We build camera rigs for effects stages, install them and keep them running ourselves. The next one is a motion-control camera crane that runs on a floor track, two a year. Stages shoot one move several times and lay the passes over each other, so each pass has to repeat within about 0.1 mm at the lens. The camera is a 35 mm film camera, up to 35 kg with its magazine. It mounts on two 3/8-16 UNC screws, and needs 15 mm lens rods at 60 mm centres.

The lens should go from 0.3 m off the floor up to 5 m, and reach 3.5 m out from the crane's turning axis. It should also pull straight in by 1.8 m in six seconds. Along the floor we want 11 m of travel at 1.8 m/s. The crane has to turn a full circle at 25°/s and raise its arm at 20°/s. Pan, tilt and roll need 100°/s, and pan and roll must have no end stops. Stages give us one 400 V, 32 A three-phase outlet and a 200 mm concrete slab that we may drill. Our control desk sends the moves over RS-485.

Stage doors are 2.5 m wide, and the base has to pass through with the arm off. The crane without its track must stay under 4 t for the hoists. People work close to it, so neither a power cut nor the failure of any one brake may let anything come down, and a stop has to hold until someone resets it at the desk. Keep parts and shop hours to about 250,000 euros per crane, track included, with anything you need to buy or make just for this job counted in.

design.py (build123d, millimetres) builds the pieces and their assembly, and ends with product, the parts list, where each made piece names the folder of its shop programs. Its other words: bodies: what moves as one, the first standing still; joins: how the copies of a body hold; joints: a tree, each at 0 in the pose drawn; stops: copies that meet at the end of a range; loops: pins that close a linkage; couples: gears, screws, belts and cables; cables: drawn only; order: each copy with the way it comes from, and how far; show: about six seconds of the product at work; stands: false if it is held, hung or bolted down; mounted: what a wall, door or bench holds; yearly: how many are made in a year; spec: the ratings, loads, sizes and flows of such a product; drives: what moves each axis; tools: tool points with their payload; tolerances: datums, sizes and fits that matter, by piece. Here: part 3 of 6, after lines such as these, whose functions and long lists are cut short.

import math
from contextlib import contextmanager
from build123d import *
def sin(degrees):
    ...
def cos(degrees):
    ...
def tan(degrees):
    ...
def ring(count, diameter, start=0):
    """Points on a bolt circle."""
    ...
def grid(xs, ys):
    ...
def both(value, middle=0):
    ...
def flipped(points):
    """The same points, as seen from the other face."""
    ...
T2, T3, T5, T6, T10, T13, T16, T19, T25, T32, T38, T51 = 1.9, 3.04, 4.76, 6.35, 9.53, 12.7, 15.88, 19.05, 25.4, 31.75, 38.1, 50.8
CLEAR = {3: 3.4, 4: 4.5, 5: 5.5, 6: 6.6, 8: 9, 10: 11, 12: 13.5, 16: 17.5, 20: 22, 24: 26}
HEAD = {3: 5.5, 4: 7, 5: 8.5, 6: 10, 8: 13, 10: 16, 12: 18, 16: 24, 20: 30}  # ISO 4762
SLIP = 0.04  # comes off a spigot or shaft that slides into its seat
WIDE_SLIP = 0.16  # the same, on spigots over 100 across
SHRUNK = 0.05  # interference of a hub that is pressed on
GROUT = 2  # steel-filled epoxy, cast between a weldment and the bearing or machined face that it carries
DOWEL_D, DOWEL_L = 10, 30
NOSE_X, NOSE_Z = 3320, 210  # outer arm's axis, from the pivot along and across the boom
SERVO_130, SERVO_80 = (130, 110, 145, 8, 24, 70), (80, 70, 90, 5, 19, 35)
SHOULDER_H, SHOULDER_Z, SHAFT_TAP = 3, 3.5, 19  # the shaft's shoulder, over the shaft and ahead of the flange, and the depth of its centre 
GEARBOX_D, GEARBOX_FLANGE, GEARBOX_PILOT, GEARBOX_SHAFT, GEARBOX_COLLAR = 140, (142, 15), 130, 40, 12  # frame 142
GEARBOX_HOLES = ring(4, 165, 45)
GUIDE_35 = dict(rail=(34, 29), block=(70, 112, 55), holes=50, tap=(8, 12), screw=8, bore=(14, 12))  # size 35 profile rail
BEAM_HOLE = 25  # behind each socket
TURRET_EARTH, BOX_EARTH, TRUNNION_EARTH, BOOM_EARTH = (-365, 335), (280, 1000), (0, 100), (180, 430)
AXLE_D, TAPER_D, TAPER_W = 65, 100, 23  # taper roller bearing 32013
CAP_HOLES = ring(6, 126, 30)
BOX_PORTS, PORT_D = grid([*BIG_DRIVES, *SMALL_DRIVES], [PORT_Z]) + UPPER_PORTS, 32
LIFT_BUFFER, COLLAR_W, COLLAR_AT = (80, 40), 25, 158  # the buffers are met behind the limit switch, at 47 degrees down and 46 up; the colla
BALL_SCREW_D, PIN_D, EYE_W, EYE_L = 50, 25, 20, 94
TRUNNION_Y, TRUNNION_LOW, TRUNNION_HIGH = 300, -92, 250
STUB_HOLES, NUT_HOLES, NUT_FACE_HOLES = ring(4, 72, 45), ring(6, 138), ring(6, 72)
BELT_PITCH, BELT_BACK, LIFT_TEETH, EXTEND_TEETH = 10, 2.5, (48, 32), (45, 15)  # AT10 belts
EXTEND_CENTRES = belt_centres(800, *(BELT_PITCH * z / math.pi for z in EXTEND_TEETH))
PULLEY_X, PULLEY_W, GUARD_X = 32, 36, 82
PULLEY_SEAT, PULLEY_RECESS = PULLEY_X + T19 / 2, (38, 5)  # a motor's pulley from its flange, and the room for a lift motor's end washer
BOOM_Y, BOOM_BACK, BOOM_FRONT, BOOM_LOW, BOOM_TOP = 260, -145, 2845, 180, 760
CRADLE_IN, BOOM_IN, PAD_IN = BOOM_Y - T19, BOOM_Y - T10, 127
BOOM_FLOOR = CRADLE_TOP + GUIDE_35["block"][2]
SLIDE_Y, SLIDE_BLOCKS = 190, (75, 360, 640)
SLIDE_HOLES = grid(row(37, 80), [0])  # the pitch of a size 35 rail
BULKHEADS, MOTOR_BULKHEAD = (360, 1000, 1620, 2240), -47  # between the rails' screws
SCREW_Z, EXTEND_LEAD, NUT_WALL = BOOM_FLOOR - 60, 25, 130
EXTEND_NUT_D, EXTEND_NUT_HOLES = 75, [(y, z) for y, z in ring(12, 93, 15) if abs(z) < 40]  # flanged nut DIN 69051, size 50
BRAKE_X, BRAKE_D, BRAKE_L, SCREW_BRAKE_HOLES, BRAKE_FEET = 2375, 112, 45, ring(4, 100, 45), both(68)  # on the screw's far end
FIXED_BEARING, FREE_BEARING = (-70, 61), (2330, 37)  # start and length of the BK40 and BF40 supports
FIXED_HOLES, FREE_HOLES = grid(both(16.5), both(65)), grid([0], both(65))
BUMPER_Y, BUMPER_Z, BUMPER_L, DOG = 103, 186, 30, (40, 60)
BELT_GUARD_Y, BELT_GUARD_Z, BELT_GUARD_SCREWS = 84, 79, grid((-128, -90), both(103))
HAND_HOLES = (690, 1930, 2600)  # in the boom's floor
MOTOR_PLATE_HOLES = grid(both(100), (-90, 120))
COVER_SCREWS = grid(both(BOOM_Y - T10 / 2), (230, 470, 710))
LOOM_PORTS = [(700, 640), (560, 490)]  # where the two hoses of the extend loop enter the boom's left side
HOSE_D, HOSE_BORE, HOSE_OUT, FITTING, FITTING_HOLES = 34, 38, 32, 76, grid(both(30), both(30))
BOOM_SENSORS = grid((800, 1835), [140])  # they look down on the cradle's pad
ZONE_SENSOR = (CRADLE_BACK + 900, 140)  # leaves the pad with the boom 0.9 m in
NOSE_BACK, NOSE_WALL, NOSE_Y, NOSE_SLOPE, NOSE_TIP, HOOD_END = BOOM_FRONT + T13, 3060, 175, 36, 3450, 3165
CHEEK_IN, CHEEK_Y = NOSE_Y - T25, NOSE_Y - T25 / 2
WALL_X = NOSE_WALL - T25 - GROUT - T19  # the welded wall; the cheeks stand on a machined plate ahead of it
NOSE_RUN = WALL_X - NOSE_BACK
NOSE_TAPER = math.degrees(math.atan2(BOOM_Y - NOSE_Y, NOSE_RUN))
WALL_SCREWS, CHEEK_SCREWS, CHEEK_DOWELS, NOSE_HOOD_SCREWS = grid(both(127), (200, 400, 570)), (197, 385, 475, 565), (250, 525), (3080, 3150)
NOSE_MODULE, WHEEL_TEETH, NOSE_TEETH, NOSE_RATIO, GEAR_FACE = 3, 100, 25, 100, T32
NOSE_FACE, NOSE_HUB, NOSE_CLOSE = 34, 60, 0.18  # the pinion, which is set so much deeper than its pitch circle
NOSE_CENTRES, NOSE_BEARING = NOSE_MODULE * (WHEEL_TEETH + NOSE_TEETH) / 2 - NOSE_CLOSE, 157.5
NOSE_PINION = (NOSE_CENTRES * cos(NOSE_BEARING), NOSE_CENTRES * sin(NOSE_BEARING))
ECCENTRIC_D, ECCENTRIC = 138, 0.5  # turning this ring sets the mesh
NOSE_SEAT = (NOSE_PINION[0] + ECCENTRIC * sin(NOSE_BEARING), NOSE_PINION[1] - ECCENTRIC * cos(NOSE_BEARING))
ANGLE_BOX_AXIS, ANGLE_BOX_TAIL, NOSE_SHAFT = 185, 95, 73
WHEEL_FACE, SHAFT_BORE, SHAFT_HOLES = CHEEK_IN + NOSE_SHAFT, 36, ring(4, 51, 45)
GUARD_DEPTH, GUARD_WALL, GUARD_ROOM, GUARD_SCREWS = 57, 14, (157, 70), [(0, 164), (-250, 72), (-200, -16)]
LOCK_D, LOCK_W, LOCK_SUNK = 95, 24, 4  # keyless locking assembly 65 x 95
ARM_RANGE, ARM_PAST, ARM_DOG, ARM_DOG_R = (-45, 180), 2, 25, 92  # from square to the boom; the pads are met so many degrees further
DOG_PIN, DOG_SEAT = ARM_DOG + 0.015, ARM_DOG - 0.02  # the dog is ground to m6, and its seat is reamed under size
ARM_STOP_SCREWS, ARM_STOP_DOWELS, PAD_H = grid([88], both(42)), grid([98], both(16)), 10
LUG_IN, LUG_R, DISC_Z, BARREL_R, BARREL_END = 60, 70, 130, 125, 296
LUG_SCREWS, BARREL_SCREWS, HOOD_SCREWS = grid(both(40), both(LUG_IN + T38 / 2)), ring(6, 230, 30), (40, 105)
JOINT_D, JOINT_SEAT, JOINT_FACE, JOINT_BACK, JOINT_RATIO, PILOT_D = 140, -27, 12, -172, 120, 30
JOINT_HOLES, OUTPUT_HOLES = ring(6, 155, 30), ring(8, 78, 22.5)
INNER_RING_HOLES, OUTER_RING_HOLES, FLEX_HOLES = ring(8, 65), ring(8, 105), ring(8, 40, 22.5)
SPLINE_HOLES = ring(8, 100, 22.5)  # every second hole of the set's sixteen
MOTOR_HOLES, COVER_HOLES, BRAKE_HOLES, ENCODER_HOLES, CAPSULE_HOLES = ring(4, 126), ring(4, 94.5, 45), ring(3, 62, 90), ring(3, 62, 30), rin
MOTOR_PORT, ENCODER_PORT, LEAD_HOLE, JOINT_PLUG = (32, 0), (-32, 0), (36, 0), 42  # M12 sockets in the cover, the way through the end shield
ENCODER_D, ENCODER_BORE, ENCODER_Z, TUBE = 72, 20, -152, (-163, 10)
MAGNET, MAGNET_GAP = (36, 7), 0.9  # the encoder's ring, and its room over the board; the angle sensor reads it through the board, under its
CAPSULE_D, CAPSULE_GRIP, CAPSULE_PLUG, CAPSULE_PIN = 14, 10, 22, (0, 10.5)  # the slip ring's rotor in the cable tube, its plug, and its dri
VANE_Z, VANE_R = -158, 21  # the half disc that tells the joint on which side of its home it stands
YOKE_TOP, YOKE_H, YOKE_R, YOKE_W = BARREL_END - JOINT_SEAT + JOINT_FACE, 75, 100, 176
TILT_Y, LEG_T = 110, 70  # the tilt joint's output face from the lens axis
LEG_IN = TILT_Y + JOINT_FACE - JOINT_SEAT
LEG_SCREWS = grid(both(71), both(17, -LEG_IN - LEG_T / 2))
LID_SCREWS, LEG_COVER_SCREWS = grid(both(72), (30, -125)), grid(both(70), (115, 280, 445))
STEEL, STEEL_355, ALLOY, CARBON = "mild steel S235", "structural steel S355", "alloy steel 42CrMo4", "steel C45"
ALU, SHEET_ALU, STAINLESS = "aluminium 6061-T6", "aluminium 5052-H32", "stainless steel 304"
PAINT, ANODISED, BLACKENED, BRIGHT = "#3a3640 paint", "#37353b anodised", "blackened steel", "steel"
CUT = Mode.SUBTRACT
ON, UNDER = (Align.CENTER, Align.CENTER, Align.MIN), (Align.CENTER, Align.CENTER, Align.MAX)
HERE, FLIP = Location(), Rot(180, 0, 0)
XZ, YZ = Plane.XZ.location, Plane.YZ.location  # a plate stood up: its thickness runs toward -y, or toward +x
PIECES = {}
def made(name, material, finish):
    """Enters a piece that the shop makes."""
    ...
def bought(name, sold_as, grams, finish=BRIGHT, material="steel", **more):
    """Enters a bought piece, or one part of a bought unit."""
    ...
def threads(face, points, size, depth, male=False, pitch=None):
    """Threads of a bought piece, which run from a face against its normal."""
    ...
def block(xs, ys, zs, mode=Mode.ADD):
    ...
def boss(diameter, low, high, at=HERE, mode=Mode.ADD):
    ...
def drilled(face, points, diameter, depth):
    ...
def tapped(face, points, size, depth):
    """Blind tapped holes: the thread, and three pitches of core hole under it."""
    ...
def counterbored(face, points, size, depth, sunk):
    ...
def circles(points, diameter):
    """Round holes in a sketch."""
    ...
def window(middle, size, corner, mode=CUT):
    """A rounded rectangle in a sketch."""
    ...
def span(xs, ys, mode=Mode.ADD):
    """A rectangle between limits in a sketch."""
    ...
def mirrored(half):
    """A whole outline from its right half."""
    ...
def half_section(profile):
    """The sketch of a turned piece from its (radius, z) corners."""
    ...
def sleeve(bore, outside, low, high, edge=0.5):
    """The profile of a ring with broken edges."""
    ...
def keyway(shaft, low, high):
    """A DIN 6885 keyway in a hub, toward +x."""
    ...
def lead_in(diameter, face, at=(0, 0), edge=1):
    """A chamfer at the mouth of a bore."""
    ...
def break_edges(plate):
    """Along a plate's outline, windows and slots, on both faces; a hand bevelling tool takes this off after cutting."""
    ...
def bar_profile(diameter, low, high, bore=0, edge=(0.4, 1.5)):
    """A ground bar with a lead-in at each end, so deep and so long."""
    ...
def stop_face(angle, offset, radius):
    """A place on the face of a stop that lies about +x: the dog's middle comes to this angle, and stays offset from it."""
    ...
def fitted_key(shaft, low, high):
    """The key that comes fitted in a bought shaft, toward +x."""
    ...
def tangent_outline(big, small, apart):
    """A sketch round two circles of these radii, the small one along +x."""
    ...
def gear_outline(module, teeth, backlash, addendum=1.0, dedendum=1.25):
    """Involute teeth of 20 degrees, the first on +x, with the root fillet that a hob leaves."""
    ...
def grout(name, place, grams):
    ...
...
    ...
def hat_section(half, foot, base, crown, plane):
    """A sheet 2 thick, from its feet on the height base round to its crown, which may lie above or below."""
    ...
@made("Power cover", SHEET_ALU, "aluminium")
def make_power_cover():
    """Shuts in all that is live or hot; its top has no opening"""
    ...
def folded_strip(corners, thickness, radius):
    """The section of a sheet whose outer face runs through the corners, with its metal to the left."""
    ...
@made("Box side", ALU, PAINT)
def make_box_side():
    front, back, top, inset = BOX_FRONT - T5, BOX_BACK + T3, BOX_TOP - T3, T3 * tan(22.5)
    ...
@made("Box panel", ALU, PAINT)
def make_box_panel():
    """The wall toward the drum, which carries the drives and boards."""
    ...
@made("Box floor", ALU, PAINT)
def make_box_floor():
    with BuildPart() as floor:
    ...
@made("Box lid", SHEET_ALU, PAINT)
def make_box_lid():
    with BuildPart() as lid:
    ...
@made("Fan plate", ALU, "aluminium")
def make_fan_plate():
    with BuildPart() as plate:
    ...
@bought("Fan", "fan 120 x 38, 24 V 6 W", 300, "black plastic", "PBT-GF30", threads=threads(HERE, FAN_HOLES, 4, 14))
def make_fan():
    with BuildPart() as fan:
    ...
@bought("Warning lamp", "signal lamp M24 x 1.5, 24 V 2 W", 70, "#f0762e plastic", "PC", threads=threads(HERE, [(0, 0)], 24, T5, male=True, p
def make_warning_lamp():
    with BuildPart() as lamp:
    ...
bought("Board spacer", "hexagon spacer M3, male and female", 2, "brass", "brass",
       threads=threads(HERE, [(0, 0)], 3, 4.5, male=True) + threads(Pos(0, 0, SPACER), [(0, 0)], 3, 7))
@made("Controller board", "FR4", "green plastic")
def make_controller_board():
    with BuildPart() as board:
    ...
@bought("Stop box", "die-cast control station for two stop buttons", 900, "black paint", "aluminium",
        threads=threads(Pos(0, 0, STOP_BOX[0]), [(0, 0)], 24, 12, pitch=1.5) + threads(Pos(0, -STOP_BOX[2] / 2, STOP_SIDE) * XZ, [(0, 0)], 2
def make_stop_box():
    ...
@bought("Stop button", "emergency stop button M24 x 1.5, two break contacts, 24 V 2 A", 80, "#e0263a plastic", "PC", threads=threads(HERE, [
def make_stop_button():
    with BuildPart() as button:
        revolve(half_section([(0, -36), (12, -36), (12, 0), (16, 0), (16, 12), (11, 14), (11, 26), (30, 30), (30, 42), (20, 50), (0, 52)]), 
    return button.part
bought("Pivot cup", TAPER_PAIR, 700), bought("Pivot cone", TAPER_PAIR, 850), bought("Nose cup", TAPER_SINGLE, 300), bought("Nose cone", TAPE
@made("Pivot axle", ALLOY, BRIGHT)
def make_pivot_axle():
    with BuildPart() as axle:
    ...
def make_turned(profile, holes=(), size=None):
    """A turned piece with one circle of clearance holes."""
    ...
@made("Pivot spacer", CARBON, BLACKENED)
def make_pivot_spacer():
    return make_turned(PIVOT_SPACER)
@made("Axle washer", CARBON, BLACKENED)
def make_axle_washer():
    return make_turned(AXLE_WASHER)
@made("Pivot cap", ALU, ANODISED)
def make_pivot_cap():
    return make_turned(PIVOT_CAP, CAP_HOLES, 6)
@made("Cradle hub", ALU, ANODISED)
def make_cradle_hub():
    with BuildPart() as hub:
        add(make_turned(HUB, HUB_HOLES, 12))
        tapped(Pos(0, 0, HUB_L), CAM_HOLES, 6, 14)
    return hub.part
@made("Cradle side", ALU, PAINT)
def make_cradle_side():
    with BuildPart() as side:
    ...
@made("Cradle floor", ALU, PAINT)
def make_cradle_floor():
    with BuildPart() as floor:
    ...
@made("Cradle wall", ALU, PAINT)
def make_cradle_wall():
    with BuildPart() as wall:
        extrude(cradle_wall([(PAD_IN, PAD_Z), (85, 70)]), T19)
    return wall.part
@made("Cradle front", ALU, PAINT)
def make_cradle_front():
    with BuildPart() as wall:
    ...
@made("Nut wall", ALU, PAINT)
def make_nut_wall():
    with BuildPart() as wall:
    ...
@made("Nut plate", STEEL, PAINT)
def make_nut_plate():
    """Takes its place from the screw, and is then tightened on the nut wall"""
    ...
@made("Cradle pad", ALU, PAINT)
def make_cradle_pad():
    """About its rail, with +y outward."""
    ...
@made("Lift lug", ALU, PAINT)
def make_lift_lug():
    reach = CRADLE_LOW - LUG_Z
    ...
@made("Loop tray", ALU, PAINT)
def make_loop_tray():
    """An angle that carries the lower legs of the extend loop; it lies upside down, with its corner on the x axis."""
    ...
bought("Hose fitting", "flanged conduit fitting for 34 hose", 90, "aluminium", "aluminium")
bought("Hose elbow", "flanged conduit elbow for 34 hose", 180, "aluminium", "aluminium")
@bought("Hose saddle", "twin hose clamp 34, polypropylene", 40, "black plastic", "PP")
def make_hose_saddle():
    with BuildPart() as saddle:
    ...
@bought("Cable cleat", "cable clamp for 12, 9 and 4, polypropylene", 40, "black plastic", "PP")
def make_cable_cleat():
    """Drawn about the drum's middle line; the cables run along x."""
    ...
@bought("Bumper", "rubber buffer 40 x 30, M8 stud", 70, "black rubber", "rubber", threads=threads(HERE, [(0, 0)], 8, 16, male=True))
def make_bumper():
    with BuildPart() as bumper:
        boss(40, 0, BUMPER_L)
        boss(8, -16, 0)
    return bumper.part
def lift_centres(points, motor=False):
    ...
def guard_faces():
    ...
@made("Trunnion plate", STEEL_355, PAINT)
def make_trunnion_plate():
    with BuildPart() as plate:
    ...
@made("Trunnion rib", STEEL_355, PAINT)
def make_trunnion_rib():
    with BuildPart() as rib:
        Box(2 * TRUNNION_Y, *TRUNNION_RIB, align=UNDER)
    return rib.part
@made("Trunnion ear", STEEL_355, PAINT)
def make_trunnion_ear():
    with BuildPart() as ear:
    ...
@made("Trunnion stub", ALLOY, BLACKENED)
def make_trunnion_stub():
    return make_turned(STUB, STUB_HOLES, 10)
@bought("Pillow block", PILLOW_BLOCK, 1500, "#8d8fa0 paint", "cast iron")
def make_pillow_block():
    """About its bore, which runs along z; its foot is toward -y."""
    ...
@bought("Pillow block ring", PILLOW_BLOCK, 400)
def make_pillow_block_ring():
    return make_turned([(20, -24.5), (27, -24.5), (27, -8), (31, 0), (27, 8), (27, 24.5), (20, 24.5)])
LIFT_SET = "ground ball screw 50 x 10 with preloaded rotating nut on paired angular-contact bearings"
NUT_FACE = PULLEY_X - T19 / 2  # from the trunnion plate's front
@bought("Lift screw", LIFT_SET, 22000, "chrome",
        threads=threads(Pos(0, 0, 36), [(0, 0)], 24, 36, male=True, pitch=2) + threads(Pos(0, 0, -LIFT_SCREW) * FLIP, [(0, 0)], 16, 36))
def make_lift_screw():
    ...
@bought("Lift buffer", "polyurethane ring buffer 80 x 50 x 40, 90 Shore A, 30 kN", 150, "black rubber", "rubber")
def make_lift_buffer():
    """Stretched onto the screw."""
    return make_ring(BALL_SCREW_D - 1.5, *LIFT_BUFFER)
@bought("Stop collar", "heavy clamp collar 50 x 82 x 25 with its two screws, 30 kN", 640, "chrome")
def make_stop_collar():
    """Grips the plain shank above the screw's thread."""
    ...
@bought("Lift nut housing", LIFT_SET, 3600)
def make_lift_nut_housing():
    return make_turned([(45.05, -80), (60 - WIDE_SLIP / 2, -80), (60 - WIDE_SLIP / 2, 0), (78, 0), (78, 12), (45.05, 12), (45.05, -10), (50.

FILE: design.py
@bought("Lift nut", LIFT_SET, 3400, threads=threads(Pos(0, 0, NUT_FACE), NUT_FACE_HOLES, 8, 18))
def make_lift_nut():
    bore = BALL_SCREW_D / 2 + 0.05
    with BuildPart() as nut:
        revolve(half_section([(bore, -86), (45, -86), (45, -60), (50, -54), (50, -16), (45, -10), (45, NUT_FACE), (bore, NUT_FACE)]), Axis.Z)
        drilled(Pos(0, 0, NUT_FACE), NUT_FACE_HOLES, 8, 18)
    return nut.part


@bought("Rod end", "rigid rod eye with PTFE-lined plain bush 25 x 20, M24 x 2", 620, threads=threads(Pos(-EYE_L) * Rot(0, -90, 0), [(0, 0)], 24, 42, pitch=2))
def make_rod_end():
    """Its bush lies along the lift pin, and so keeps the screw from turning with its nut."""
    with BuildPart() as eye:
        boss(64, -EYE_W / 2 + 1.5, EYE_W / 2 - 1.5)
        boss(36, -EYE_W / 2, EYE_W / 2)
        block((-52, 0), both(17), both(EYE_W / 2 - 1.5))
        boss(38, 52, EYE_L, Rot(0, -90, 0))
        boss(PIN_D, -EYE_W, EYE_W, mode=CUT)
        drilled(Pos(-EYE_L) * Rot(0, -90, 0), [(0, 0)], 24, 42)
    return eye.part


FORK_W = EYE_W + 0.5 + 2 * T19
LIFT_PIN = [(0, -FORK_W - 0.2), (PIN_D / 2 - 1, -FORK_W - 0.2), (PIN_D / 2 - 0.03, 0.8 - FORK_W), (PIN_D / 2 - 0.03, 0), (18, 0), (18, 6), (17, 7), (0, 7)]
PIN_WASHER = sleeve(CLEAR[8], 36, 0, 5)


@made("Lift pin", ALLOY, BLACKENED)
def make_lift_pin():
    with BuildPart() as pin:
        revolve(half_section(LIFT_PIN), Axis.Z)
        tapped(Pos(0, 0, LIFT_PIN[0][1]) * FLIP, [(0, 0)], 8, 20)
    return pin.part


@made("Pin washer", CARBON, BLACKENED)
def make_pin_washer():
    return make_turned(PIN_WASHER)


def pulley_radius(teeth):
    return BELT_PITCH * teeth / math.pi / 2


def make_pulley(teeth, bore, holes=(), motor=False, recess=None):
    """A stock AT10 pulley with a finished bore and a flange at z = 0; a motor's pulley has a second flange, and guides the belt."""
    rim = pulley_radius(teeth)
    with BuildPart() as pulley:
        with BuildSketch():
            Circle(rim)
            with PolarLocations(rim, teeth):
                Rectangle(4.6, 4.2, mode=CUT)
        extrude(amount=PULLEY_W)
        boss(2 * rim + 8, 0, 1.5)
        if motor:
            boss(2 * rim + 8, PULLEY_W - 1.5, PULLEY_W)
            lead_in(bore, FLIP, edge=0.5)
        boss(bore, 0, PULLEY_W, mode=CUT)
        if recess:
            drilled(Pos(0, 0, PULLEY_W), [(0, 0)], *recess)
        if holes:
            counterbored(Pos(0, 0, PULLEY_W), holes, 8, PULLEY_W, 20)
        else:
            keyway(bore, 0, PULLEY_W)
    return pulley.part


PULLEY_SPACER = sleeve(SERVO_130[4] + 0.2, 38, SHOULDER_Z, PULLEY_SEAT)


@made("Pulley spacer", CARBON, BLACKENED)
def make_pulley_spacer():
    """From a motor shaft's shoulder to its pulley; it passes over the key"""
    with BuildPart() as spacer:
        revolve(half_section(PULLEY_SPACER), Axis.Z)
        keyway(SERVO_130[4], SHOULDER_Z, PULLEY_SEAT)
    return spacer.part


def make_belt(teeth, centres):
    """The back of a 32 wide toothed belt; its big pulley is at the origin, and its small one along +x."""
    big, small = map(pulley_radius, teeth)
    with BuildPart() as belt:
        with BuildSketch(Plane.XY.offset(2)):
            add(tangent_outline(big + BELT_BACK, small + BELT_BACK, centres))
            add(tangent_outline(big, small, centres), mode=CUT)
        extrude(amount=32)
    return belt.part


for name, teeth, grams in (("Lift nut pulley", LIFT_TEETH[0], 1400), ("Lift motor pulley", LIFT_TEETH[1], 720), ("Extend screw pulley", EXTEND_TEETH[0], 1450), ("Extend motor pulley", EXTEND_TEETH[1], 130)):
    bought(name, f"timing pulley AT10, {teeth} teeth" + ", two flanges" * ("motor" in name), grams, "aluminium", "aluminium")
bought("Lift belt", "timing belt 32 AT10 750", 150, "black rubber", "rubber"), bought("Extend belt", "timing belt 32 AT10 800", 160, "black rubber", "rubber")


@made("Lift guard", SHEET_ALU, PAINT)
def make_lift_guard():
    """Drawn like the trunnion plate, from that plate's middle."""
    low, high = TRUNNION_LOW - T2, TRUNNION_HIGH + T2
    with BuildPart() as guard:
        section = folded_strip([(high, -T19 / 2), (high, GUARD_X), (low, GUARD_X), (low, -T19 / 2)], T2, 3)
        extrude(Rot(0, 0, 90) * section, TRUNNION_Y - 12, both=True)
        drilled(Pos(0, 0, GUARD_X), lift_centres([(0, 0)]), LIFT_BUFFER[0] + 6, T2)
        for face in guard_faces():
            drilled(face * Pos(0, 0, T2), grid(both(80), [0]), CLEAR[6], T2)
    return guard.part


# ============================================================ boom; its plates are drawn from the pivot, with the boom fully out

BOOM_MIDDLE, BOOM_L = (BOOM_BACK + BOOM_FRONT) / 2, BOOM_FRONT - BOOM_BACK
ROOM = (BOOM_FLOOR + T19, BOOM_TOP - T10)  # floor and ceiling inside
MOTOR_Z = SCREW_Z + EXTEND_CENTRES
FIXED_X, FREE_X = (start + length / 2 for start, length in (FIXED_BEARING, FREE_BEARING))


def make_boom_side(ports):
    with BuildPart() as side:
        with BuildSketch():
            span((BOOM_BACK, BOOM_FRONT), (BOOM_LOW, BOOM_TOP))
            if ports:
                circles(ports, HOSE_BORE)
                circles([(x + a, z + b) for x, z in ports for a, b in FITTING_HOLES], 5)
        extrude(amount=T10)
        break_edges(side)
        tapped(Pos(BOOM_BACK, 0, T10 / 2) * Rot(0, -90, 0), [(0, z) for y, z in COVER_SCREWS if y > 0], 5, 14)
    return side.part


@made("Left boom side", ALU, PAINT)
def make_left_boom_side():
    return make_boom_side(LOOM_PORTS)


@made("Right boom side", ALU, PAINT)
def make_right_boom_side():
    return make_boom_side([])


@made("Boom roof", ALU, PAINT)
def make_boom_roof():
    with BuildPart() as roof:
        with BuildSketch():
            span((BOOM_BACK, BOOM_FRONT), both(BOOM_IN))
        extrude(amount=T10)
    return roof.part


@made("Boom floor", ALU, PAINT)
def make_boom_floor():
    with BuildPart() as floor:
        with BuildSketch():
            span((BOOM_BACK, BOOM_FRONT), both(BOOM_IN))
            span((BOOM_BACK, FIXED_BEARING[0] - 6), both(88), CUT)
            circles([(BOOM_MIDDLE + x, y) for x, _ in SLIDE_HOLES for y in both(SLIDE_Y)], 8)
            circles([(middle + x, y) for middle, holes in ((FIXED_X, FIXED_HOLES), (FREE_X, FREE_HOLES)) for x, y in holes], 12)
            circles([*BOOM_SENSORS, ZONE_SENSOR], 12)
            circles(grid([BRAKE_X + T25 / 2], BRAKE_FEET), 8)
            circles(BELT_GUARD_SCREWS, 5)
            for x in HAND_HOLES:
                window((x, 0), (300, 200), 60)
        extrude(amount=T19)
    return floor.part


@made("Bulkhead", ALU, PAINT)
def make_bulkhead():
    with BuildPart() as wall:
        with BuildSketch():
            span(both(BOOM_IN), ROOM)
            window((0, sum(ROOM) / 2), (370, 380), 90)
        extrude(amount=T10)
    return wall.part


@made("Motor bulkhead", ALU, PAINT)
def make_motor_bulkhead():
    with BuildPart() as wall:
        with BuildSketch():
            span(both(BOOM_IN), ROOM)
            window((0, MOTOR_Z + 17), (150, 185), 10)
            circles([(y, MOTOR_Z + z) for y, z in MOTOR_PLATE_HOLES], 8)
            window((0, ROOM[1] - 95), (300, 110), 40)
            circles([BOOM_EARTH], 6)
        extrude(amount=T13)
    return wall.part


@made("Motor plate", ALU, ANODISED)
def make_motor_plate():
    with BuildPart() as plate:
        with BuildSketch():
            window((0, 15), (240, 250), 15, Mode.ADD)
            Circle(SERVO_130[1] / 2, mode=CUT)
            circles(servo_holes(SERVO_130), 8)
            with Locations(*MOTOR_PLATE_HOLES):
                SlotCenterToCenter(8, CLEAR[8], rotation=90, mode=CUT)  # tensions the belt
        extrude(amount=T13)
    return plate.part


@made("Front bulkhead", ALU, PAINT)
def make_front_bulkhead():
    with BuildPart() as wall:
        with BuildSketch():
            span(both(BOOM_Y), (BOOM_LOW, BOOM_TOP))
            window((0, 450), (360, 360), 90)
        extrude(amount=T13)
    return wall.part


@made("Tail cover", SHEET_ALU, PAINT)
def make_tail_cover():
    with BuildPart() as cover:
        with BuildSketch():
            span(both(BOOM_Y), (BOOM_LOW, BOOM_TOP))
            window((0, BOOM_LOW), (2 * BELT_GUARD_Y, 2 * (BOOM_LOW - BELT_GUARD_Z)), 5, Mode.ADD)
            circles(COVER_SCREWS, CLEAR[5])
        extrude(amount=T3)
    return cover.part


@made("Belt guard", SHEET_ALU, PAINT)
def make_belt_guard():
    """A hat section round the screw's pulley, under the boom's floor."""
    with BuildPart() as guard:
        extrude(hat_section(BELT_GUARD_Y, BELT_GUARD_Y + 31, BOOM_FLOOR, BELT_GUARD_Z, Plane.YZ.offset(BOOM_BACK)), FIXED_BEARING[0] - 2 - BOOM_BACK)
        drilled(Pos(0, 0, BOOM_FLOOR), BELT_GUARD_SCREWS, CLEAR[5], T2)
    return guard.part


@made("Stop dog", ALU, PAINT)
def make_stop_dog():
    with BuildPart() as dog:
        Box(DOG[0], DOG[0], DOG[1], align=UNDER)
    return dog.part


@bought("Extend rail", "linear guide size 35", 18800)
def make_extend_rail():
    return make_rail(GUIDE_35, BOOM_L, SLIDE_HOLES)


@bought("Extend block", "linear guide size 35", 1450, BLACKENED, threads=threads(Pos(0, 0, GUIDE_35["block"][2]), block_holes(GUIDE_35), *GUIDE_35["tap"]))
def make_extend_block():
    return make_guide_block(GUIDE_35)


EXTEND_SET = "ground ball screw 50 x 25 with preloaded nut and finished ends"
EXTEND_PULLEY_X = MOTOR_BULKHEAD - PULLEY_SEAT  # its flange, toward the motor


@bought("Extend screw", EXTEND_SET, 35000, "chrome", threads=threads(Pos(0, 0, EXTEND_PULLEY_X - PULLEY_W + 1) * FLIP, [(0, 0)], 8, 20))
def make_extend_screw():
    """Along z, which is the boom's x."""
    end = EXTEND_PULLEY_X - PULLEY_W + 1
    with BuildPart() as screw:
        boss(BALL_SCREW_D, sum(FIXED_BEARING), FREE_BEARING[0])
        boss(40, EXTEND_PULLEY_X, sum(FREE_BEARING))
        boss(30, end, BRAKE_X + T25 + 36)
        fitted_key(30, BRAKE_X + T25 + 6, BRAKE_X + T25 + 33)
        fitted_key(30, end + 3, EXTEND_PULLEY_X - 3)
        drilled(Pos(0, 0, end) * FLIP, [(0, 0)], 8, 20)
    return screw.part


@bought("Extend nut", EXTEND_SET, 2600)
def make_extend_nut():
    with BuildPart() as nut:
        boss(110, 0, 16)
        block(both(60), both(42.5), (0, 16), Mode.INTERSECT)
        boss(EXTEND_NUT_D - SLIP / 2, -90, 0)
        boss(BALL_SCREW_D + 0.1, -90, 16, mode=CUT)
        drilled(Pos(0, 0, 16), EXTEND_NUT_HOLES, CLEAR[10], 16)
    return nut.part


@made("Brake bracket", ALU, ANODISED)
def make_brake_bracket():
    """About the screw, with y up to the boom's floor"""
    foot = BOOM_FLOOR - SCREW_Z
    with BuildPart() as bracket:
        with BuildSketch() as outline:
            Polygon(*mirrored([(48, -48), (48, -12), (80, -12), (80, foot)]), align=None)
            fillet([v for v in outline.vertices() if abs(v.X) < 50], 8)
            Circle(25, mode=CUT)
            circles(SCREW_BRAKE_HOLES, 6)
        extrude(amount=T25)
        lead_in(50, Pos(0, 0, T25))
        drilled(Pos(0, -12, T25 / 2) * XZ, grid(BRAKE_FEET, [0]), CLEAR[8], foot + 12)
    return bracket.part


SCREW_BRAKE = "spring-applied brake 24 V 30 W, 26 N m, with incremental encoder"


@bought("Screw brake", SCREW_BRAKE, 2500, BLACKENED)
def make_screw_brake():
    rim = BRAKE_D / 2
    return make_turned([(22.2, -3), (25 - SLIP / 2, -3), (25 - SLIP / 2, 0), (rim, 0), (rim, BRAKE_L), (40, BRAKE_L), (40, BRAKE_L + 15), (0, BRAKE_L + 15), (0, 40), (22.2, 40),
                        (22.2, 16.1), (43.2, 16.1), (43.2, 7.9), (22.2, 7.9)], SCREW_BRAKE_HOLES, 6)


@bought("Screw brake disc", SCREW_BRAKE, 300)
def make_screw_brake_disc():
    with BuildPart() as disc:
        boss(44, 4, 35)
        boss(86, 8, 16)
        boss(30, 4, 35, mode=CUT)
        keyway(30, 4, 35)
    return disc.part


SUPPORTS = {"Fixed support": ("ball screw support BK40, paired angular-contact bearings with lock nut", 6800), "Free support": ("ball screw support BF40, with sealed ball bearing 6208", 3300)}
for name, (sold_as, grams) in SUPPORTS.items():
    bought(name, sold_as, grams - 400, BLACKENED), bought(f"{name} ring", sold_as, 400)


def make_support(length, holes):
    """Hangs from its foot; the screw runs along x."""
    foot = BOOM_FLOOR - SCREW_Z
    with BuildPart() as support:
        block(both(length / 2), both(80), (-12, foot))
        block(both(length / 2), both(50), (-50, 0))
        revolve(half_section([(0, -length), (26.05, -length), (26.05, -8), (31.05, 0), (26.05, 8), (26.05, length), (0, length)]).rotate(Axis.Y, 90), Axis.X, mode=CUT)
        drilled(Pos(0, 0, foot), holes, CLEAR[12], foot + 12)
    return support.part


def make_support_ring(length):
    return make_turned([(20, -length / 2), (26, -length / 2), (26, -8), (31, 0), (26, 8), (26, length / 2), (20, length / 2)])


# ============================================================ nose and outer arm


def nose_top(x):
    return BOOM_TOP - (x - NOSE_BACK) * tan(NOSE_SLOPE)


def nose_inside(x):
    """Half the width between the tapered sides."""
    return BOOM_Y - (x - NOSE_BACK) * tan(NOSE_TAPER) - T10 / cos(NOSE_TAPER)


@made("Nose side", ALU, PAINT)
def make_nose_side():
    start, end = T10 * tan(NOSE_TAPER), NOSE_RUN / cos(NOSE_TAPER)
    with BuildPart() as side:
        with BuildSketch():
            Polygon((start, BOOM_LOW), (end, BOOM_LOW), *[(x, nose_top(NOSE_BACK + x * cos(NOSE_TAPER))) for x in (end, start)], align=None)
        extrude(amount=T10)
    return side.part


@made("Nose floor", ALU, PAINT)
def make_nose_floor():
    with BuildPart() as floor:
        with BuildSketch():
            Polygon(*[(x, side * nose_inside(x)) for x, side in ((NOSE_BACK, -1), (NOSE_BACK + NOSE_RUN, -1), (NOSE_BACK + NOSE_RUN, 1), (NOSE_BACK, 1))], align=None)
        extrude(amount=T10)
    return floor.part


@made("Nose roof", ALU, PAINT)
def make_nose_roof():
    """Along its slope from the front bulkhead's top edge."""
    start, end = T10 * tan(NOSE_SLOPE), NOSE_RUN / cos(NOSE_SLOPE)
    seam = NOSE_BACK - T10 * sin(NOSE_TAPER) * sin(NOSE_SLOPE) ** 2  # it meets the sides' inner edges, in a V for the weld
    with BuildPart() as roof:
        with BuildSketch():
            Polygon(*[(x, side * nose_inside(seam + x * cos(NOSE_SLOPE))) for x, side in ((start, -1), (end, -1), (end, 1), (start, 1))], align=None)
        extrude(amount=T10)
    return roof.part


def down_slope(x):
    return (x - NOSE_BACK) / cos(NOSE_SLOPE)

def nose_hood_holes():
    return grid(map(down_slope, NOSE_HOOD_SCREWS), both(CHEEK_Y))


@made("Nose hood", SHEET_ALU, PAINT)
def make_nose_hood():
    with BuildPart() as hood:
        with BuildSketch():
            span((down_slope(WALL_X + T19 + 1), down_slope(HOOD_END)), both(NOSE_Y))
            circles(nose_hood_holes(), CLEAR[5])
        extrude(amount=T3)
    return hood.part


def nose_frame(half, top, holes):
    """The outline of the layers between nose and cheeks; the motor passes through its window."""
    with BuildSketch() as frame:
        span(both(half), (BOOM_LOW, top))
        window((0, 350), (210, 270), 15)
        circles(WALL_SCREWS, holes)
    return frame.sketch


@made("Nose wall", ALU, PAINT)
def make_nose_wall():
    with BuildPart() as wall:
        extrude(nose_frame(NOSE_Y, nose_top(WALL_X), 12), T19)
    return wall.part


@grout("Nose grout", "the cheek plate", 250)
def make_nose_grout():
    with BuildPart() as layer:
        extrude(nose_frame(CHEEK_IN, nose_top(NOSE_WALL), CLEAR[12]), GROUT)
    return layer.part


@made("Cheek plate", ALU, PAINT)
def make_cheek_plate():
    """Both cheeks are dowelled and screwed to it, so that no weld draws their bores out of line; z is toward the boom."""
    with BuildPart() as plate:
        extrude(nose_frame(NOSE_Y, nose_top(NOSE_WALL), CLEAR[12]), T25)
        counterbored(Pos(0, 0, T25), grid(both(CHEEK_Y), CHEEK_SCREWS), 10, T25, 11)
        drilled(Pos(0, 0, T25), grid(both(CHEEK_Y), CHEEK_DOWELS), DOWEL_D, T25)
    return plate.part


NOSE_PORT = (-200, 235)  # the head's loom leaves the right cheek here
ARM_STOP = Rot(0, 0, 180 - NOSE_BEARING)  # on the left cheek, seen from outside
ARM_STOP_ANGLE = (360 - ARM_RANGE[1] + ARM_RANGE[0]) / 2 - ARM_PAST
ARM_PADS = [Pos(0, 0, -24) * stop_face(angle, ARM_DOG / 2 + PAD_H, ARM_DOG_R) for angle in both(ARM_STOP_ANGLE)]


def make_cheek(hand):
    """About the nose axis, with z outward and the tip toward +x (1) or -x (-1)."""
    corners = [(NOSE_WALL, BOOM_LOW), (3150, BOOM_LOW), (3250, 95), (3385, 95), (NOSE_TIP, 150), (NOSE_TIP, nose_top(NOSE_TIP)), (NOSE_WALL, nose_top(NOSE_WALL))]
    heel = Pos(hand * (NOSE_WALL - NOSE_X), -NOSE_Z, T25 / 2) * Rot(0, -90 * hand, 0)
    with BuildPart() as cheek:
        with BuildSketch() as outline:
            Polygon(*[(hand * (x - NOSE_X), z - NOSE_Z) for x, z in corners[::hand]], align=None)
            fillet(outline.vertices().sort_by_distance((hand * (corners[1][0] - NOSE_X), BOOM_LOW - NOSE_Z, 0))[0], 10)
            Circle(TAPER_D / 2, mode=CUT)
            circles(CAP_HOLES, 6)
        extrude(amount=T25)
        lead_in(TAPER_D, Pos(0, 0, T25), edge=0.5)
        tapped(heel, grid([0], CHEEK_SCREWS), 10, 28)
        drilled(heel, grid([0], CHEEK_DOWELS), DOWEL_D, DOWEL_L / 2 + 2)
        for x in NOSE_HOOD_SCREWS:
            tapped(Pos(hand * (x - NOSE_X), nose_top(x) - NOSE_Z, T25 / 2) * Rot(0, 0, -hand * NOSE_SLOPE) * Rot(-90, 0, 0), [(0, 0)], 5, 15)
    return cheek.part


@made("Left cheek", ALU, PAINT)
def make_left_cheek():
    with BuildPart() as cheek:
        add(make_cheek(-1))
        counterbored(ARM_STOP * Pos(0, 0, T25), ARM_STOP_SCREWS, 12, T25, 13)
        drilled(ARM_STOP * Pos(0, 0, T25), ARM_STOP_DOWELS, DOWEL_D, T25)
    return cheek.part


@made("Right cheek", ALU, PAINT)
def make_right_cheek():
    """Carries the gearbox and the guard."""
    outside = Pos(0, 0, T25)
    with BuildPart() as cheek:
        add(make_cheek(1))
        boss(ECCENTRIC_D, 0, T13 + 0.1, Pos(*NOSE_SEAT), CUT)
        drilled(outside, [NOSE_SEAT], ECCENTRIC_D - 14, T25)
        drilled(outside * Pos(*NOSE_PINION), GEARBOX_HOLES, 12.5, T25)  # room to set the pinion's mesh
        drilled(outside * Pos(*NOSE_PINION), GEARBOX_HOLES, 22, 13)
        drilled(outside, GUARD_SCREWS, 6, T25)
        drilled(outside, [NOSE_PORT], PORT_D, T25)
    return cheek.part


@made("Eccentric ring", ALU, ANODISED)
def make_eccentric_ring():
    """Takes the gearbox's pilot, off its own middle; a pin spanner turns it until the mesh has no play"""
    with BuildPart() as eccentric:
        with BuildSketch():
            Circle((ECCENTRIC_D - WIDE_SLIP) / 2)
            Circle(48, mode=CUT)
        extrude(amount=-T13)
        drilled(HERE, [(ECCENTRIC, 0)], GEARBOX_PILOT, 5.5)
        drilled(HERE, ring(6, 110), 5.5, T13)
    return eccentric.part


def stop_outline(angle, offset, radii, back):
    """A stop about +x: its two faces between the radii, and the corners of its back."""
    half = [*[(r * cos(angle) + offset * sin(angle), r * sin(angle) - offset * cos(angle)) for r in radii], *back]
    return [*flipped(half), *reversed(half)]


@made("Arm stop", ALU, ANODISED)
def make_arm_stop():
    """About the nose axis, under the left cheek's inner face"""
    with BuildPart() as stop:
        with BuildSketch():
            Polygon(*stop_outline(ARM_STOP_ANGLE, ARM_DOG / 2 + PAD_H, both(22, ARM_DOG_R), [(110, 58), (124, 20)]), align=None)
            circles(ARM_STOP_SCREWS, 12)
            circles(ARM_STOP_DOWELS, DOWEL_D)
        extrude(amount=-T38)
        for face in ARM_PADS:
            tapped(face, [(0, 0)], ARM_PAD[1], ARM_PAD[2] + 2)
    return stop.part


CUP_GAP = T25 - TAPER_W
NOSE_CAP = [(0, 13), (44, 13), (44, -CUP_GAP), (49.4, -CUP_GAP), (49.95, 0.5 - CUP_GAP), (49.95, 0), (72, 0), (72, 8), (52, 8), (49, 17), (0, 17)]
NOSE_RETAINER = [(44, -CUP_GAP), (49.4, -CUP_GAP), (49.95, 0.5 - CUP_GAP), (49.95, 0), (72, 0), (72, 8), (44, 8)]
LUG_SPACER = sleeve(AXLE_D + 0.4, 80, 0, CHEEK_IN - LUG_IN - T38)
WHEEL_SPACER = sleeve(AXLE_D + 0.4, 80, 0, NOSE_SHAFT - GEAR_FACE - TAPER_W)
SHAFT_RING = sleeve(SHAFT_BORE, 78, 0, 6)
SHAFT_ENDS = (0.5 - CHEEK_IN - TAPER_W, WHEEL_FACE + 2)
SHAFT_PROFILE = bar_profile(AXLE_D - SLIP / 2, *SHAFT_ENDS, SHAFT_BORE, (1, 1))
NOSE_BLANK = pinion_blank(NOSE_MODULE, NOSE_TEETH, NOSE_SHAFT, NOSE_FACE, hub=NOSE_HUB)


@made("Nose cap", ALU, ANODISED)
def make_nose_cap():
    return make_turned(NOSE_CAP, CAP_HOLES, 6)


@made("Nose retainer", ALU, ANODISED)
def make_nose_retainer():
    return make_turned(NOSE_RETAINER, CAP_HOLES, 6)


@made("Lug spacer", CARBON, BLACKENED)
def make_lug_spacer():
    return make_turned(LUG_SPACER)


@made("Wheel spacer", CARBON, BLACKENED)
def make_wheel_spacer():
    return make_turned(WHEEL_SPACER)


@made("Shaft ring", CARBON, BLACKENED)
def make_shaft_ring():
    return make_turned(SHAFT_RING, SHAFT_HOLES, 6)


@made("Nose shaft", ALLOY, BRIGHT)
def make_nose_shaft():
    """Along z, toward the right cheek; its cable window lies toward -x."""
    with BuildPart() as shaft:
        revolve(half_section(SHAFT_PROFILE), Axis.Z)
        with BuildSketch(Plane.YZ.offset(-AXLE_D / 2)):
            SlotOverall(90, 28, rotation=90)
        extrude(amount=22, mode=CUT)
        tapped(Pos(0, 0, SHAFT_ENDS[0]) * FLIP, SHAFT_HOLES, 6, 14)
    return shaft.part


@bought("Locking assembly", f"keyless locking assembly {AXLE_D} x {LOCK_D}, cone clamp with twelve screws, 3.5 kN m", 720)
def make_locking_assembly():
    """Its screws draw two cones together, which clamp its slit rings onto shaft and hub without play; drawn tight and as one piece"""
    with BuildPart() as lock:
        add(make_ring(AXLE_D - SLIP / 2, LOCK_D, LOCK_W))
        block((0, LOCK_D / 2), both(1), (0, LOCK_W), CUT)
        for at in ring(12, (AXLE_D + LOCK_D) / 2, 15):
            boss(HEAD[8], LOCK_W, LOCK_W + 8, Pos(*at))
    return lock.part


WHEEL_TIP, PULLER_HOLES = NOSE_MODULE * (WHEEL_TEETH + 2), ring(6, 120)


def make_wheel_blank():
    with BuildPart() as blank:
        with BuildSketch():
            Circle(WHEEL_TIP / 2)
            Circle(AXLE_D / 2, mode=CUT)
            circles(ring(6, 200, 30), 56)
            circles(PULLER_HOLES, 8)
        extrude(amount=GEAR_FACE)
        drilled(Pos(0, 0, GEAR_FACE), [(0, 0)], LOCK_D, LOCK_W)
        lead_in(LOCK_D, Pos(0, 0, GEAR_FACE))
    return blank.part


@made("Nose wheel", ALLOY, BRIGHT)
def make_nose_wheel():
    with BuildPart() as wheel:
        add(make_wheel_blank())
        extrude(gear_outline(NOSE_MODULE, WHEEL_TEETH, BACKLASH / 2), GEAR_FACE, dir=(0, 0, 1), mode=Mode.INTERSECT)
    return wheel.part


@made("Nose pinion", ALLOY, BRIGHT)
def make_nose_pinion():
    return make_pinion(NOSE_BLANK, NOSE_MODULE, NOSE_TEETH, GEARBOX_SHAFT)


@made("Wheel guard", ALU, PAINT)
def make_wheel_guard():
    """A cup about the nose axis, open toward z = 0."""
    turn = Rot(0, 0, NOSE_BEARING)
    with BuildPart() as guard:
        extrude(turn * tangent_outline(*(r + GUARD_WALL for r in GUARD_ROOM), NOSE_CENTRES), GUARD_DEPTH)
        extrude(turn * tangent_outline(*GUARD_ROOM, NOSE_CENTRES), GUARD_DEPTH - 5, mode=CUT)
        drilled(Pos(0, 0, GUARD_DEPTH), [(0, 0)], LOCK_D + 5, 5)
        drilled(Pos(0, 0, GUARD_DEPTH), [NOSE_PINION], 60, 5)
        drilled(Pos(0, 0, GUARD_DEPTH), GUARD_SCREWS, 7.5, GUARD_DEPTH)
    return guard.part


ANGLE_BOX = f"right-angle planetary gearbox frame 142, {NOSE_RATIO}:1, 12 kN radial on its shaft"
ANGLE_BOX_MOTOR = Pos(-ANGLE_BOX_TAIL, 0, -ANGLE_BOX_AXIS) * YZ  # the motor's flange on it


@bought("Nose gearbox", ANGLE_BOX, 14500, BLACKENED, threads=threads(HERE, GEARBOX_HOLES, 10, GEARBOX_FLANGE[1]) + threads(ANGLE_BOX_MOTOR * FLIP, servo_holes(SERVO_80), 5, 14))
def make_nose_gearbox():
    with BuildPart() as case:
        with BuildSketch():
            RectangleRounded(GEARBOX_FLANGE[0], GEARBOX_FLANGE[0], 10)
            circles(GEARBOX_HOLES, 10)
        extrude(amount=-GEARBOX_FLANGE[1])
        boss(GEARBOX_D, -50, 0)
        boss(115, 40 - ANGLE_BOX_AXIS, 0)
        boss(GEARBOX_PILOT - SLIP, 0, 5)
        block((-ANGLE_BOX_TAIL, 40), both(40), both(40, -ANGLE_BOX_AXIS))
        boss(55.2, -20, 5, mode=CUT)
        boss(90, 48 - ANGLE_BOX_AXIS, -15, mode=CUT)
        boss(70, -ANGLE_BOX_AXIS - 20, 48 - ANGLE_BOX_AXIS, mode=CUT)
        boss(36.2, 0, 61, ANGLE_BOX_MOTOR, CUT)
        boss(SERVO_80[1], 0, 4, ANGLE_BOX_MOTOR, CUT)
        drilled(ANGLE_BOX_MOTOR * FLIP, servo_holes(SERVO_80), 5, 14)
    return case.part


@bought("Nose gearbox output", ANGLE_BOX, 7000, threads=threads(Pos(0, 0, NOSE_SHAFT - 1), [(0, 0)], 12, 28))
def make_nose_gearbox_output():
    with BuildPart() as carrier:
        boss(69.8, -ANGLE_BOX_AXIS - 19.9, -20)
        boss(89.8, 48.1 - ANGLE_BOX_AXIS, -15.1)
        boss(55, -20, GEARBOX_COLLAR)
        boss(GEARBOX_SHAFT, GEARBOX_COLLAR, NOSE_SHAFT - 1)
        fitted_key(GEARBOX_SHAFT, GEARBOX_COLLAR + 4, NOSE_SHAFT - 5)
        drilled(Pos(0, 0, NOSE_SHAFT - 1), [(0, 0)], 12, 28)
    return carrier.part


@bought("Nose gearbox input", ANGLE_BOX, 280)
def make_nose_gearbox_input():
    with BuildPart() as hub:
        add(make_gearbox_input(SERVO_80, 36, 45))
        boss(36, 45, ANGLE_BOX_TAIL - 35.5)
    return hub.part


bought("Dowel 25x80", f"hardened dowel pin {ARM_DOG} m6 x 80, 60 HRC", 305)


@made("Knuckle lug", CARBON, BLACKENED)
def make_knuckle_lug():
    """About the nose axis; its foot is toward -x, and its top faces the other lug."""
    with BuildPart() as lug:
        with BuildSketch():
            Circle(LUG_R)
            span((-DISC_Z, 0), both(LUG_R))
            Circle(AXLE_D / 2, mode=CUT)
            circles([(-ARM_DOG_R, 0)], DOG_SEAT)
        extrude(amount=T38)
        drilled(Pos(0, 0, T38), [(0, 0)], LOCK_D, LOCK_W + LOCK_SUNK)
        lead_in(LOCK_D, Pos(0, 0, T38))
        tapped(Pos(-DISC_Z, 0, T38 / 2) * Rot(0, -90, 0), [(0, x) for x, y in LUG_SCREWS if y > 0], 12, 28)
        for side in (1, -1):
            tapped(Pos(0, side * LUG_R, T38 / 2) * Rot(-90 * side, 0, 0), [(-x, 0) for x in HOOD_SCREWS], 4, 10)
    return lug.part


def hood_faces():
    return [Pos(side * (LUG_R + T2), 0, 0) * Rot(0, 90 * side, 0) * Rot(0, 0, 90 * side) for side in (1, -1)]


def hood_holes():
    return [(y, -z) for y in both(LUG_IN + T38 / 2) for z in HOOD_SCREWS]


@made("Knuckle hood", SHEET_ALU, PAINT)
def make_knuckle_hood():
    with BuildPart() as hood:
        with BuildSketch(Plane.XZ):
            for radius, mode in ((LUG_R + T2, Mode.ADD), (LUG_R, CUT)):
                with Locations((0, -DISC_Z)):
                    SlotCenterToCenter(2 * DISC_Z, 2 * radius, rotation=90, mode=mode)
            span(both(100), (1 - DISC_Z, -4 * DISC_Z), CUT)
        extrude(amount=LUG_IN + T38, both=True)
        for face in hood_faces():
            drilled(face, hood_holes(), CLEAR[4], T2)
    return hood.part


DISC = [(56, 0), (104, 0), (105 - WIDE_SLIP / 2, 1), (105 - WIDE_SLIP / 2, 4), (BARREL_R, 4), (BARREL_R, 22), (BARREL_R - 1, 23), (57, 23), (56, 22)]
BARREL_TOP = -DISC_Z - 19
BARREL = [(JOINT_D / 2 + 1, -BARREL_END), (92, -BARREL_END), (92, 14 - BARREL_END), (BARREL_R, 62 - BARREL_END), (BARREL_R, BARREL_TOP), (106, BARREL_TOP), (105, BARREL_TOP - 1),
          (105, 66 - BARREL_END), (76, 26 - BARREL_END), (JOINT_D / 2, 26 - BARREL_END), (JOINT_D / 2, 1 - BARREL_END)]


@made("Knuckle disc", ALU, ANODISED)
def make_knuckle_disc():
    with BuildPart() as disc:
        add(make_turned(DISC, BARREL_SCREWS, 8))
        drilled(FLIP, LUG_SCREWS, CLEAR[12], DISC[-2][1])
    return disc.part


@made("Pan barrel", ALU, ANODISED)
def make_pan_barrel():
    with BuildPart() as barrel:
        revolve(half_section(BARREL), Axis.Z)
        tapped(Pos(0, 0, BARREL_TOP), BARREL_SCREWS, 8, 20)
        tapped(Pos(0, 0, -BARREL_END) * FLIP, JOINT_HOLES, 6, 15)
    return barrel.part


# ============================================================ head joint, the same for pan, tilt and roll

GEAR_HOUSING = [(57.5, -68), (69, -68), (70 - WIDE_SLIP / 2, -67), (70 - WIDE_SLIP / 2, JOINT_SEAT), (85, JOINT_SEAT), (85, -16), (84, -15), (66, -15), (66, -8), (60.5, -8), (60, -8.5),
                (60, -15), (45, -15), (45, -40), (55, -40), (55, -58), (57, -60), (57, -67.5)]
MOTOR_HOUSING = [(16.5, -66), (55, -66), (55, -62), (56.5, -62), (57 - SLIP / 4, -62.5), (57 - SLIP / 4, -68), (68, -68), (68, -75), (52, -75), (52, -112), (43, -112), (42.52, -111.5),
                 (42.52, -80), (39, -80), (39, -76), (19, -76), (18.5, -75.5), (18.5, -69), (16.5, -69)]
END_SHIELD = [(16.5, -122), (52, -122), (52, -112), (42.5, -112), (42.5, -109.5), (42, -109), (19, -109), (18.5, -109.5), (18.5, -116), (16.5, -116)]
JOINT_COVER = [(BEAM_HOLE / 2, JOINT_BACK), (51, JOINT_BACK), (52, JOINT_BACK + 1), (52, -122), (41, -122), (41, JOINT_BACK + 5), (BEAM_HOLE / 2, JOINT_BACK + 5)]
SEAT = 25.012 / 2  # ground to m5 under the rotor's bearings and hubs
HUB_BORE = 12.5 - SHRUNK / 2
ROTOR_SHAFT = [(9, -148), (12, -148), (SEAT, -147.5), (SEAT, -109), (14, -109), (14, -106.5), (14.98, -105.5), (14.98, -80), (17, -80), (17, -78), (14, -78), (14, -76),
               (SEAT, -76), (SEAT, -44.5), (12, -44), (9, -44)]
OUTPUT_HUB = [(8.02, -22), (9.5, -22), (10 - SLIP / 4, -21.5), (10 - SLIP / 4, -18),  # the flexspline's pilot
              (27, -18), (27.5 - SLIP / 4, -17.5), (27.5 - SLIP / 4, 0), (41, 0), (41, 0.6), (46, 0.6), (46, JOINT_FACE), (PILOT_D / 2 - SLIP / 2, JOINT_FACE),
              (PILOT_D / 2 - SLIP / 2, JOINT_FACE + 2.5), (PILOT_D / 2 - 0.5, JOINT_FACE + 3), (8.52, JOINT_FACE + 3), (8.02, JOINT_FACE + 2.5)]


@made("Gear housing", ALU, ANODISED)
def make_gear_housing():
    with BuildPart() as housing:
        add(make_turned(GEAR_HOUSING, JOINT_HOLES, 6))
        tapped(Pos(0, 0, -15), OUTER_RING_HOLES, 5, 13)
        tapped(Pos(0, 0, -40) * FLIP, SPLINE_HOLES, 5, 13)
        tapped(Pos(0, 0, -68) * FLIP, MOTOR_HOLES, 4, 11)
    return housing.part


@made("Motor housing", ALU, ANODISED)
def make_motor_housing():
    with BuildPart() as housing:
        add(make_turned(MOTOR_HOUSING, MOTOR_HOLES, 4))
        tapped(Pos(0, 0, -112) * FLIP, COVER_HOLES, 5, 13)
    return housing.part


@made("End shield", ALU, ANODISED)
def make_end_shield():
    with BuildPart() as shield:
        add(make_turned(END_SHIELD, COVER_HOLES, 5))
        drilled(Pos(0, 0, -109), BRAKE_HOLES, 4, 13)
        drilled(Pos(0, 0, -109), [LEAD_HOLE], 7, 13)
    return shield.part


@made("Joint cover", ALU, ANODISED)
def make_joint_cover():
    with BuildPart() as cover:
        add(make_turned(JOINT_COVER, COVER_HOLES, 5))
        drilled(Pos(0, 0, JOINT_BACK + 5), CAPSULE_HOLES, 3, 5)
        drilled(Pos(0, 0, JOINT_BACK + 5), [MOTOR_PORT, ENCODER_PORT], 12, 5)
    return cover.part


for name, poles in (("Joint power", "code M, 6 poles, 630 V 8 A"), ("Joint signal", "code A, 8 poles")):
    bought(f"{name} socket", f"panel socket M12, {poles}", 15, "chrome", "brass",
           threads=threads(HERE, [(0, 0)], 12, 5, male=True, pitch=1) + threads(Pos(0, 0, 14), [(0, 0)], 12, 9, male=True, pitch=1))
    bought(f"{name} plug", f"straight plug M12, {poles}", 20, "black plastic", "PA6", threads=threads(Pos(0, 0, 14), [(0, 0)], 12, 9, pitch=1))


def make_joint_socket():
    with BuildPart() as socket:
        boss(12, -5, 14)
        with BuildSketch():
            RegularPolygon(7.5, 6, major_radius=False)
        extrude(amount=4)
    return socket.part


def make_joint_plug():
    with BuildPart() as plug:
        boss(16, 5, 18)
        boss(14, 18, JOINT_PLUG)
        boss(12, 5, 14, mode=CUT)
    return plug.part


@made("Rotor shaft", ALLOY, BRIGHT)
def make_rotor_shaft():
    return make_turned(ROTOR_SHAFT)


@made("Output hub", CARBON, BLACKENED)
def make_output_hub():
    with BuildPart() as hub:
        revolve(half_section(OUTPUT_HUB), Axis.Z)
        counterbored(Pos(0, 0, JOINT_FACE), INNER_RING_HOLES, 5, JOINT_FACE, 5.5)
        drilled(Pos(0, 0, JOINT_FACE), OUTPUT_HOLES, 6, JOINT_FACE)
        tapped(Pos(0, 0, -18) * FLIP, FLEX_HOLES, 8, 13)
    return hub.part


@made("Cable tube", STAINLESS, "stainless steel")
def make_cable_tube():
    with BuildPart() as tube:
        boss(16, *TUBE)
        boss(13, *TUBE, mode=CUT)
        boss(CAPSULE_D, TUBE[0], TUBE[0] + CAPSULE_GRIP + 2, mode=CUT)
    return tube.part


@bought("V-ring", "V-ring seal V-16A", 1, "black rubber", "rubber NBR")
def make_v_ring():
    """Stretched onto the cable tube; its lip presses on the rotor shaft's end, and keeps the grease in the gear."""
    return make_turned([(7.5, 2), (10.5, -0.5), (11, -0.5), (9, 2.5), (11, 2.5), (11, 5.5), (7.5, 5.5)])


VANE_BORE = 16.03


@made("Home vane", SHEET_ALU, "aluminium")
def make_home_vane():
    with BuildPart() as vane:
        with BuildSketch():
            Circle(VANE_R)
            span(both(VANE_R), (0, -VANE_R), CUT)
            Circle(13)
            Circle(VANE_BORE / 2, mode=CUT)
            circles([CAPSULE_PIN], 2.5)
        extrude(amount=T3)
    return vane.part


CROSSED_ROLLER, STRAIN_WAVE = "crossed-roller bearing RU85, sealed", f"strain wave reducer set size 32, {JOINT_RATIO}:1"
FRAMELESS, BRAKE = "frameless servo motor 85 x 26, 2.3 N m, 230 V 3 A", "spring-applied brake 24 V 10 W, 4 N m"


@bought("Output bearing outer", CROSSED_ROLLER, 620)
def make_output_bearing_outer():
    with BuildPart() as part:
        revolve(half_section([(42.05, -15), (60, -15), (60, 0), (42.05, 0), (42.05, -4), (45.05, -7.5), (42.05, -11)]), Axis.Z)
        counterbored(HERE, OUTER_RING_HOLES, 5, 15, 5.4)
    return part.part


@bought("Output bearing inner", CROSSED_ROLLER, 380, threads=threads(HERE, INNER_RING_HOLES, 5, 15))
def make_output_bearing_inner():
    with BuildPart() as part:
        revolve(half_section([(27.5, -15), (42, -15), (42, -11), (45, -7.5), (42, -4), (42, 0), (27.5, 0)]), Axis.Z)
        drilled(HERE, INNER_RING_HOLES, 5, 15)
    return part.part


@bought("Circular spline", STRAIN_WAVE, 480)
def make_circular_spline():
    return make_turned(sleeve(80.2, 110 - SLIP / 2, -60, -40, 0.3), SPLINE_HOLES, 5)


@bought("Flexspline", STRAIN_WAVE, 140)
def make_flexspline():
    return make_turned([(10, -23), (27.5, -23), (27.5, -19), (39.2, -19), (39.2, -60), (40, -60), (40, -18), (10, -18)], FLEX_HOLES, 8)


@bought("Wave generator", STRAIN_WAVE, 270)
def make_wave_generator():
    return make_turned([(HUB_BORE, -62), (18, -62), (18, -57), (39.1, -57), (39.1, -45), (HUB_BORE, -45)])


bought("Joint stator", FRAMELESS, 520, "copper"), bought("Joint rotor", FRAMELESS, 150)
bought("Encoder ring", f"magnetic encoder ring 25 x {MAGNET[0]} x {MAGNET[1]}, NdFeB N42H, two poles across its diameter", 28, "chrome", "neodymium")

PIECES["Rotor bearing outer"], PIECES["Rotor bearing inner"] = {"bought": "BEARING 6805"}, {"bought": "BEARING 6805"}


@bought("Joint brake", BRAKE, 380, BLACKENED, threads=threads(Pos(0, 0, -140) * FLIP, flipped(ENCODER_HOLES), 3, 6))
def make_joint_brake():
    with BuildPart() as brake:
        add(make_turned([(16.2, -140), (36, -140), (36, -122), (16.2, -122), (16.2, -125), (26.2, -125), (26.2, -129.2), (16.2, -129.2)], BRAKE_HOLES, 4))
        drilled(Pos(0, 0, -140) * FLIP, flipped(ENCODER_HOLES), 3, 6)
        block((32, 40), both(6), (-140, -122), CUT)
    return brake.part


@bought("Joint brake disc", BRAKE, 60)
def make_joint_brake_disc():
    return make_turned([(HUB_BORE, -138), (16, -138), (16, -129.1), (26, -129.1), (26, -125.1), (16, -125.1), (16, -123), (HUB_BORE, -123)])


@made("Encoder board", "FR4", "green plastic")
def make_encoder_board():
    """Its parts face the cover."""
    with BuildPart() as board:
        with BuildSketch():
            Circle(ENCODER_D / 2)
            Circle(ENCODER_BORE / 2, mode=CUT)
            span((28, 40), both(7), CUT)
            circles(flipped(ENCODER_HOLES), 3.2)
        extrude(amount=1.6)
    return board.part


CAPSULE = "capsule slip ring 25 x 57 with keyed socket, 8 ways 400 V 5 A and 32 ways 2 A"
CAPSULE_END = JOINT_BACK - 57
CAPSULE_SOCKET = Pos(0, 0, CAPSULE_END) * FLIP


@bought("Head slip ring", CAPSULE, 70, "black plastic", "PBT-GF30", threads=threads(CAPSULE_SOCKET, [(0, 0)], 20, 8, male=True, pitch=1))
def make_head_slip_ring():
    return make_turned([(0, CAPSULE_END), (10, CAPSULE_END), (10, CAPSULE_END + 9), (12.5, CAPSULE_END + 9), (12.5, JOINT_BACK - 3), (22, JOINT_BACK - 3), (22, JOINT_BACK),
                        (7.1, JOINT_BACK), (7.1, CAPSULE_END + 5), (0, CAPSULE_END + 5)], CAPSULE_HOLES, 3)


@bought("Head slip ring rotor", CAPSULE, 30, "brass", "brass")
def make_head_slip_ring_rotor():
    """Slides into the cable tube; the vane turns it by its pin."""
    with BuildPart() as rotor:
        boss(CAPSULE_D - SLIP, CAPSULE_END + 5.1, TUBE[0] + CAPSULE_GRIP)
        boss(BEAM_HOLE - 1, TUBE[0] - 3, TUBE[0])
        boss(2.5 - SLIP, TUBE[0], VANE_Z + T3, Pos(*CAPSULE_PIN))
    return rotor.part


@bought("Slip ring plug", "keyed round plug M20, 40 poles", 30, "chrome", "zinc", threads=threads(HERE, [(0, 0)], 20, 8, pitch=1))
def make_slip_ring_plug():
    with BuildPart() as plug:
        boss(24, -8, CAPSULE_PLUG)
        boss(20, -8, 0, mode=CUT)
    return plug.part


# ============================================================ yoke, tilt bracket and camera plate


def yoke_outline(inset, end):
    with BuildSketch() as outline:
        Circle(YOKE_R - inset)
        span(both(YOKE_W / 2 - inset), (end, 0))
        fillet([v for v in outline.vertices() if end + 1 < v.Y < -1], 40)
    return outline.sketch


@made("Yoke arm", ALU, ANODISED)
def make_yoke_arm():
    """Hangs from the pan joint's output at z = 0, and reaches toward -y."""
    with BuildPart() as arm:
        extrude(yoke_outline(0, -LEG_IN - LEG_T), -YOKE_H)
        with BuildSketch(Plane.XY.offset(-YOKE_H)):
            window((0, -72), (116, 262), 30, Mode.ADD)
        extrude(amount=YOKE_H - 15, mode=CUT)
        drilled(HERE, [(0, 0)], PILOT_D, 15)
        lead_in(PILOT_D, HERE, edge=0.5)
        drilled(HERE, OUTPUT_HOLES, CLEAR[6], 15)
        drilled(HERE, LEG_SCREWS, CLEAR[10], YOKE_H)
        tapped(Pos(0, 0, -YOKE_H) * FLIP, flipped(LID_SCREWS), 4, 10)
    return arm.part


@made("Yoke lid", SHEET_ALU, ANODISED)
def make_yoke_lid():
    with BuildPart() as lid:
        with BuildSketch():
            add(yoke_outline(1, 0.5 - LEG_IN))
            circles(LID_SCREWS, CLEAR[4])
        extrude(amount=T3)
    return lid.part
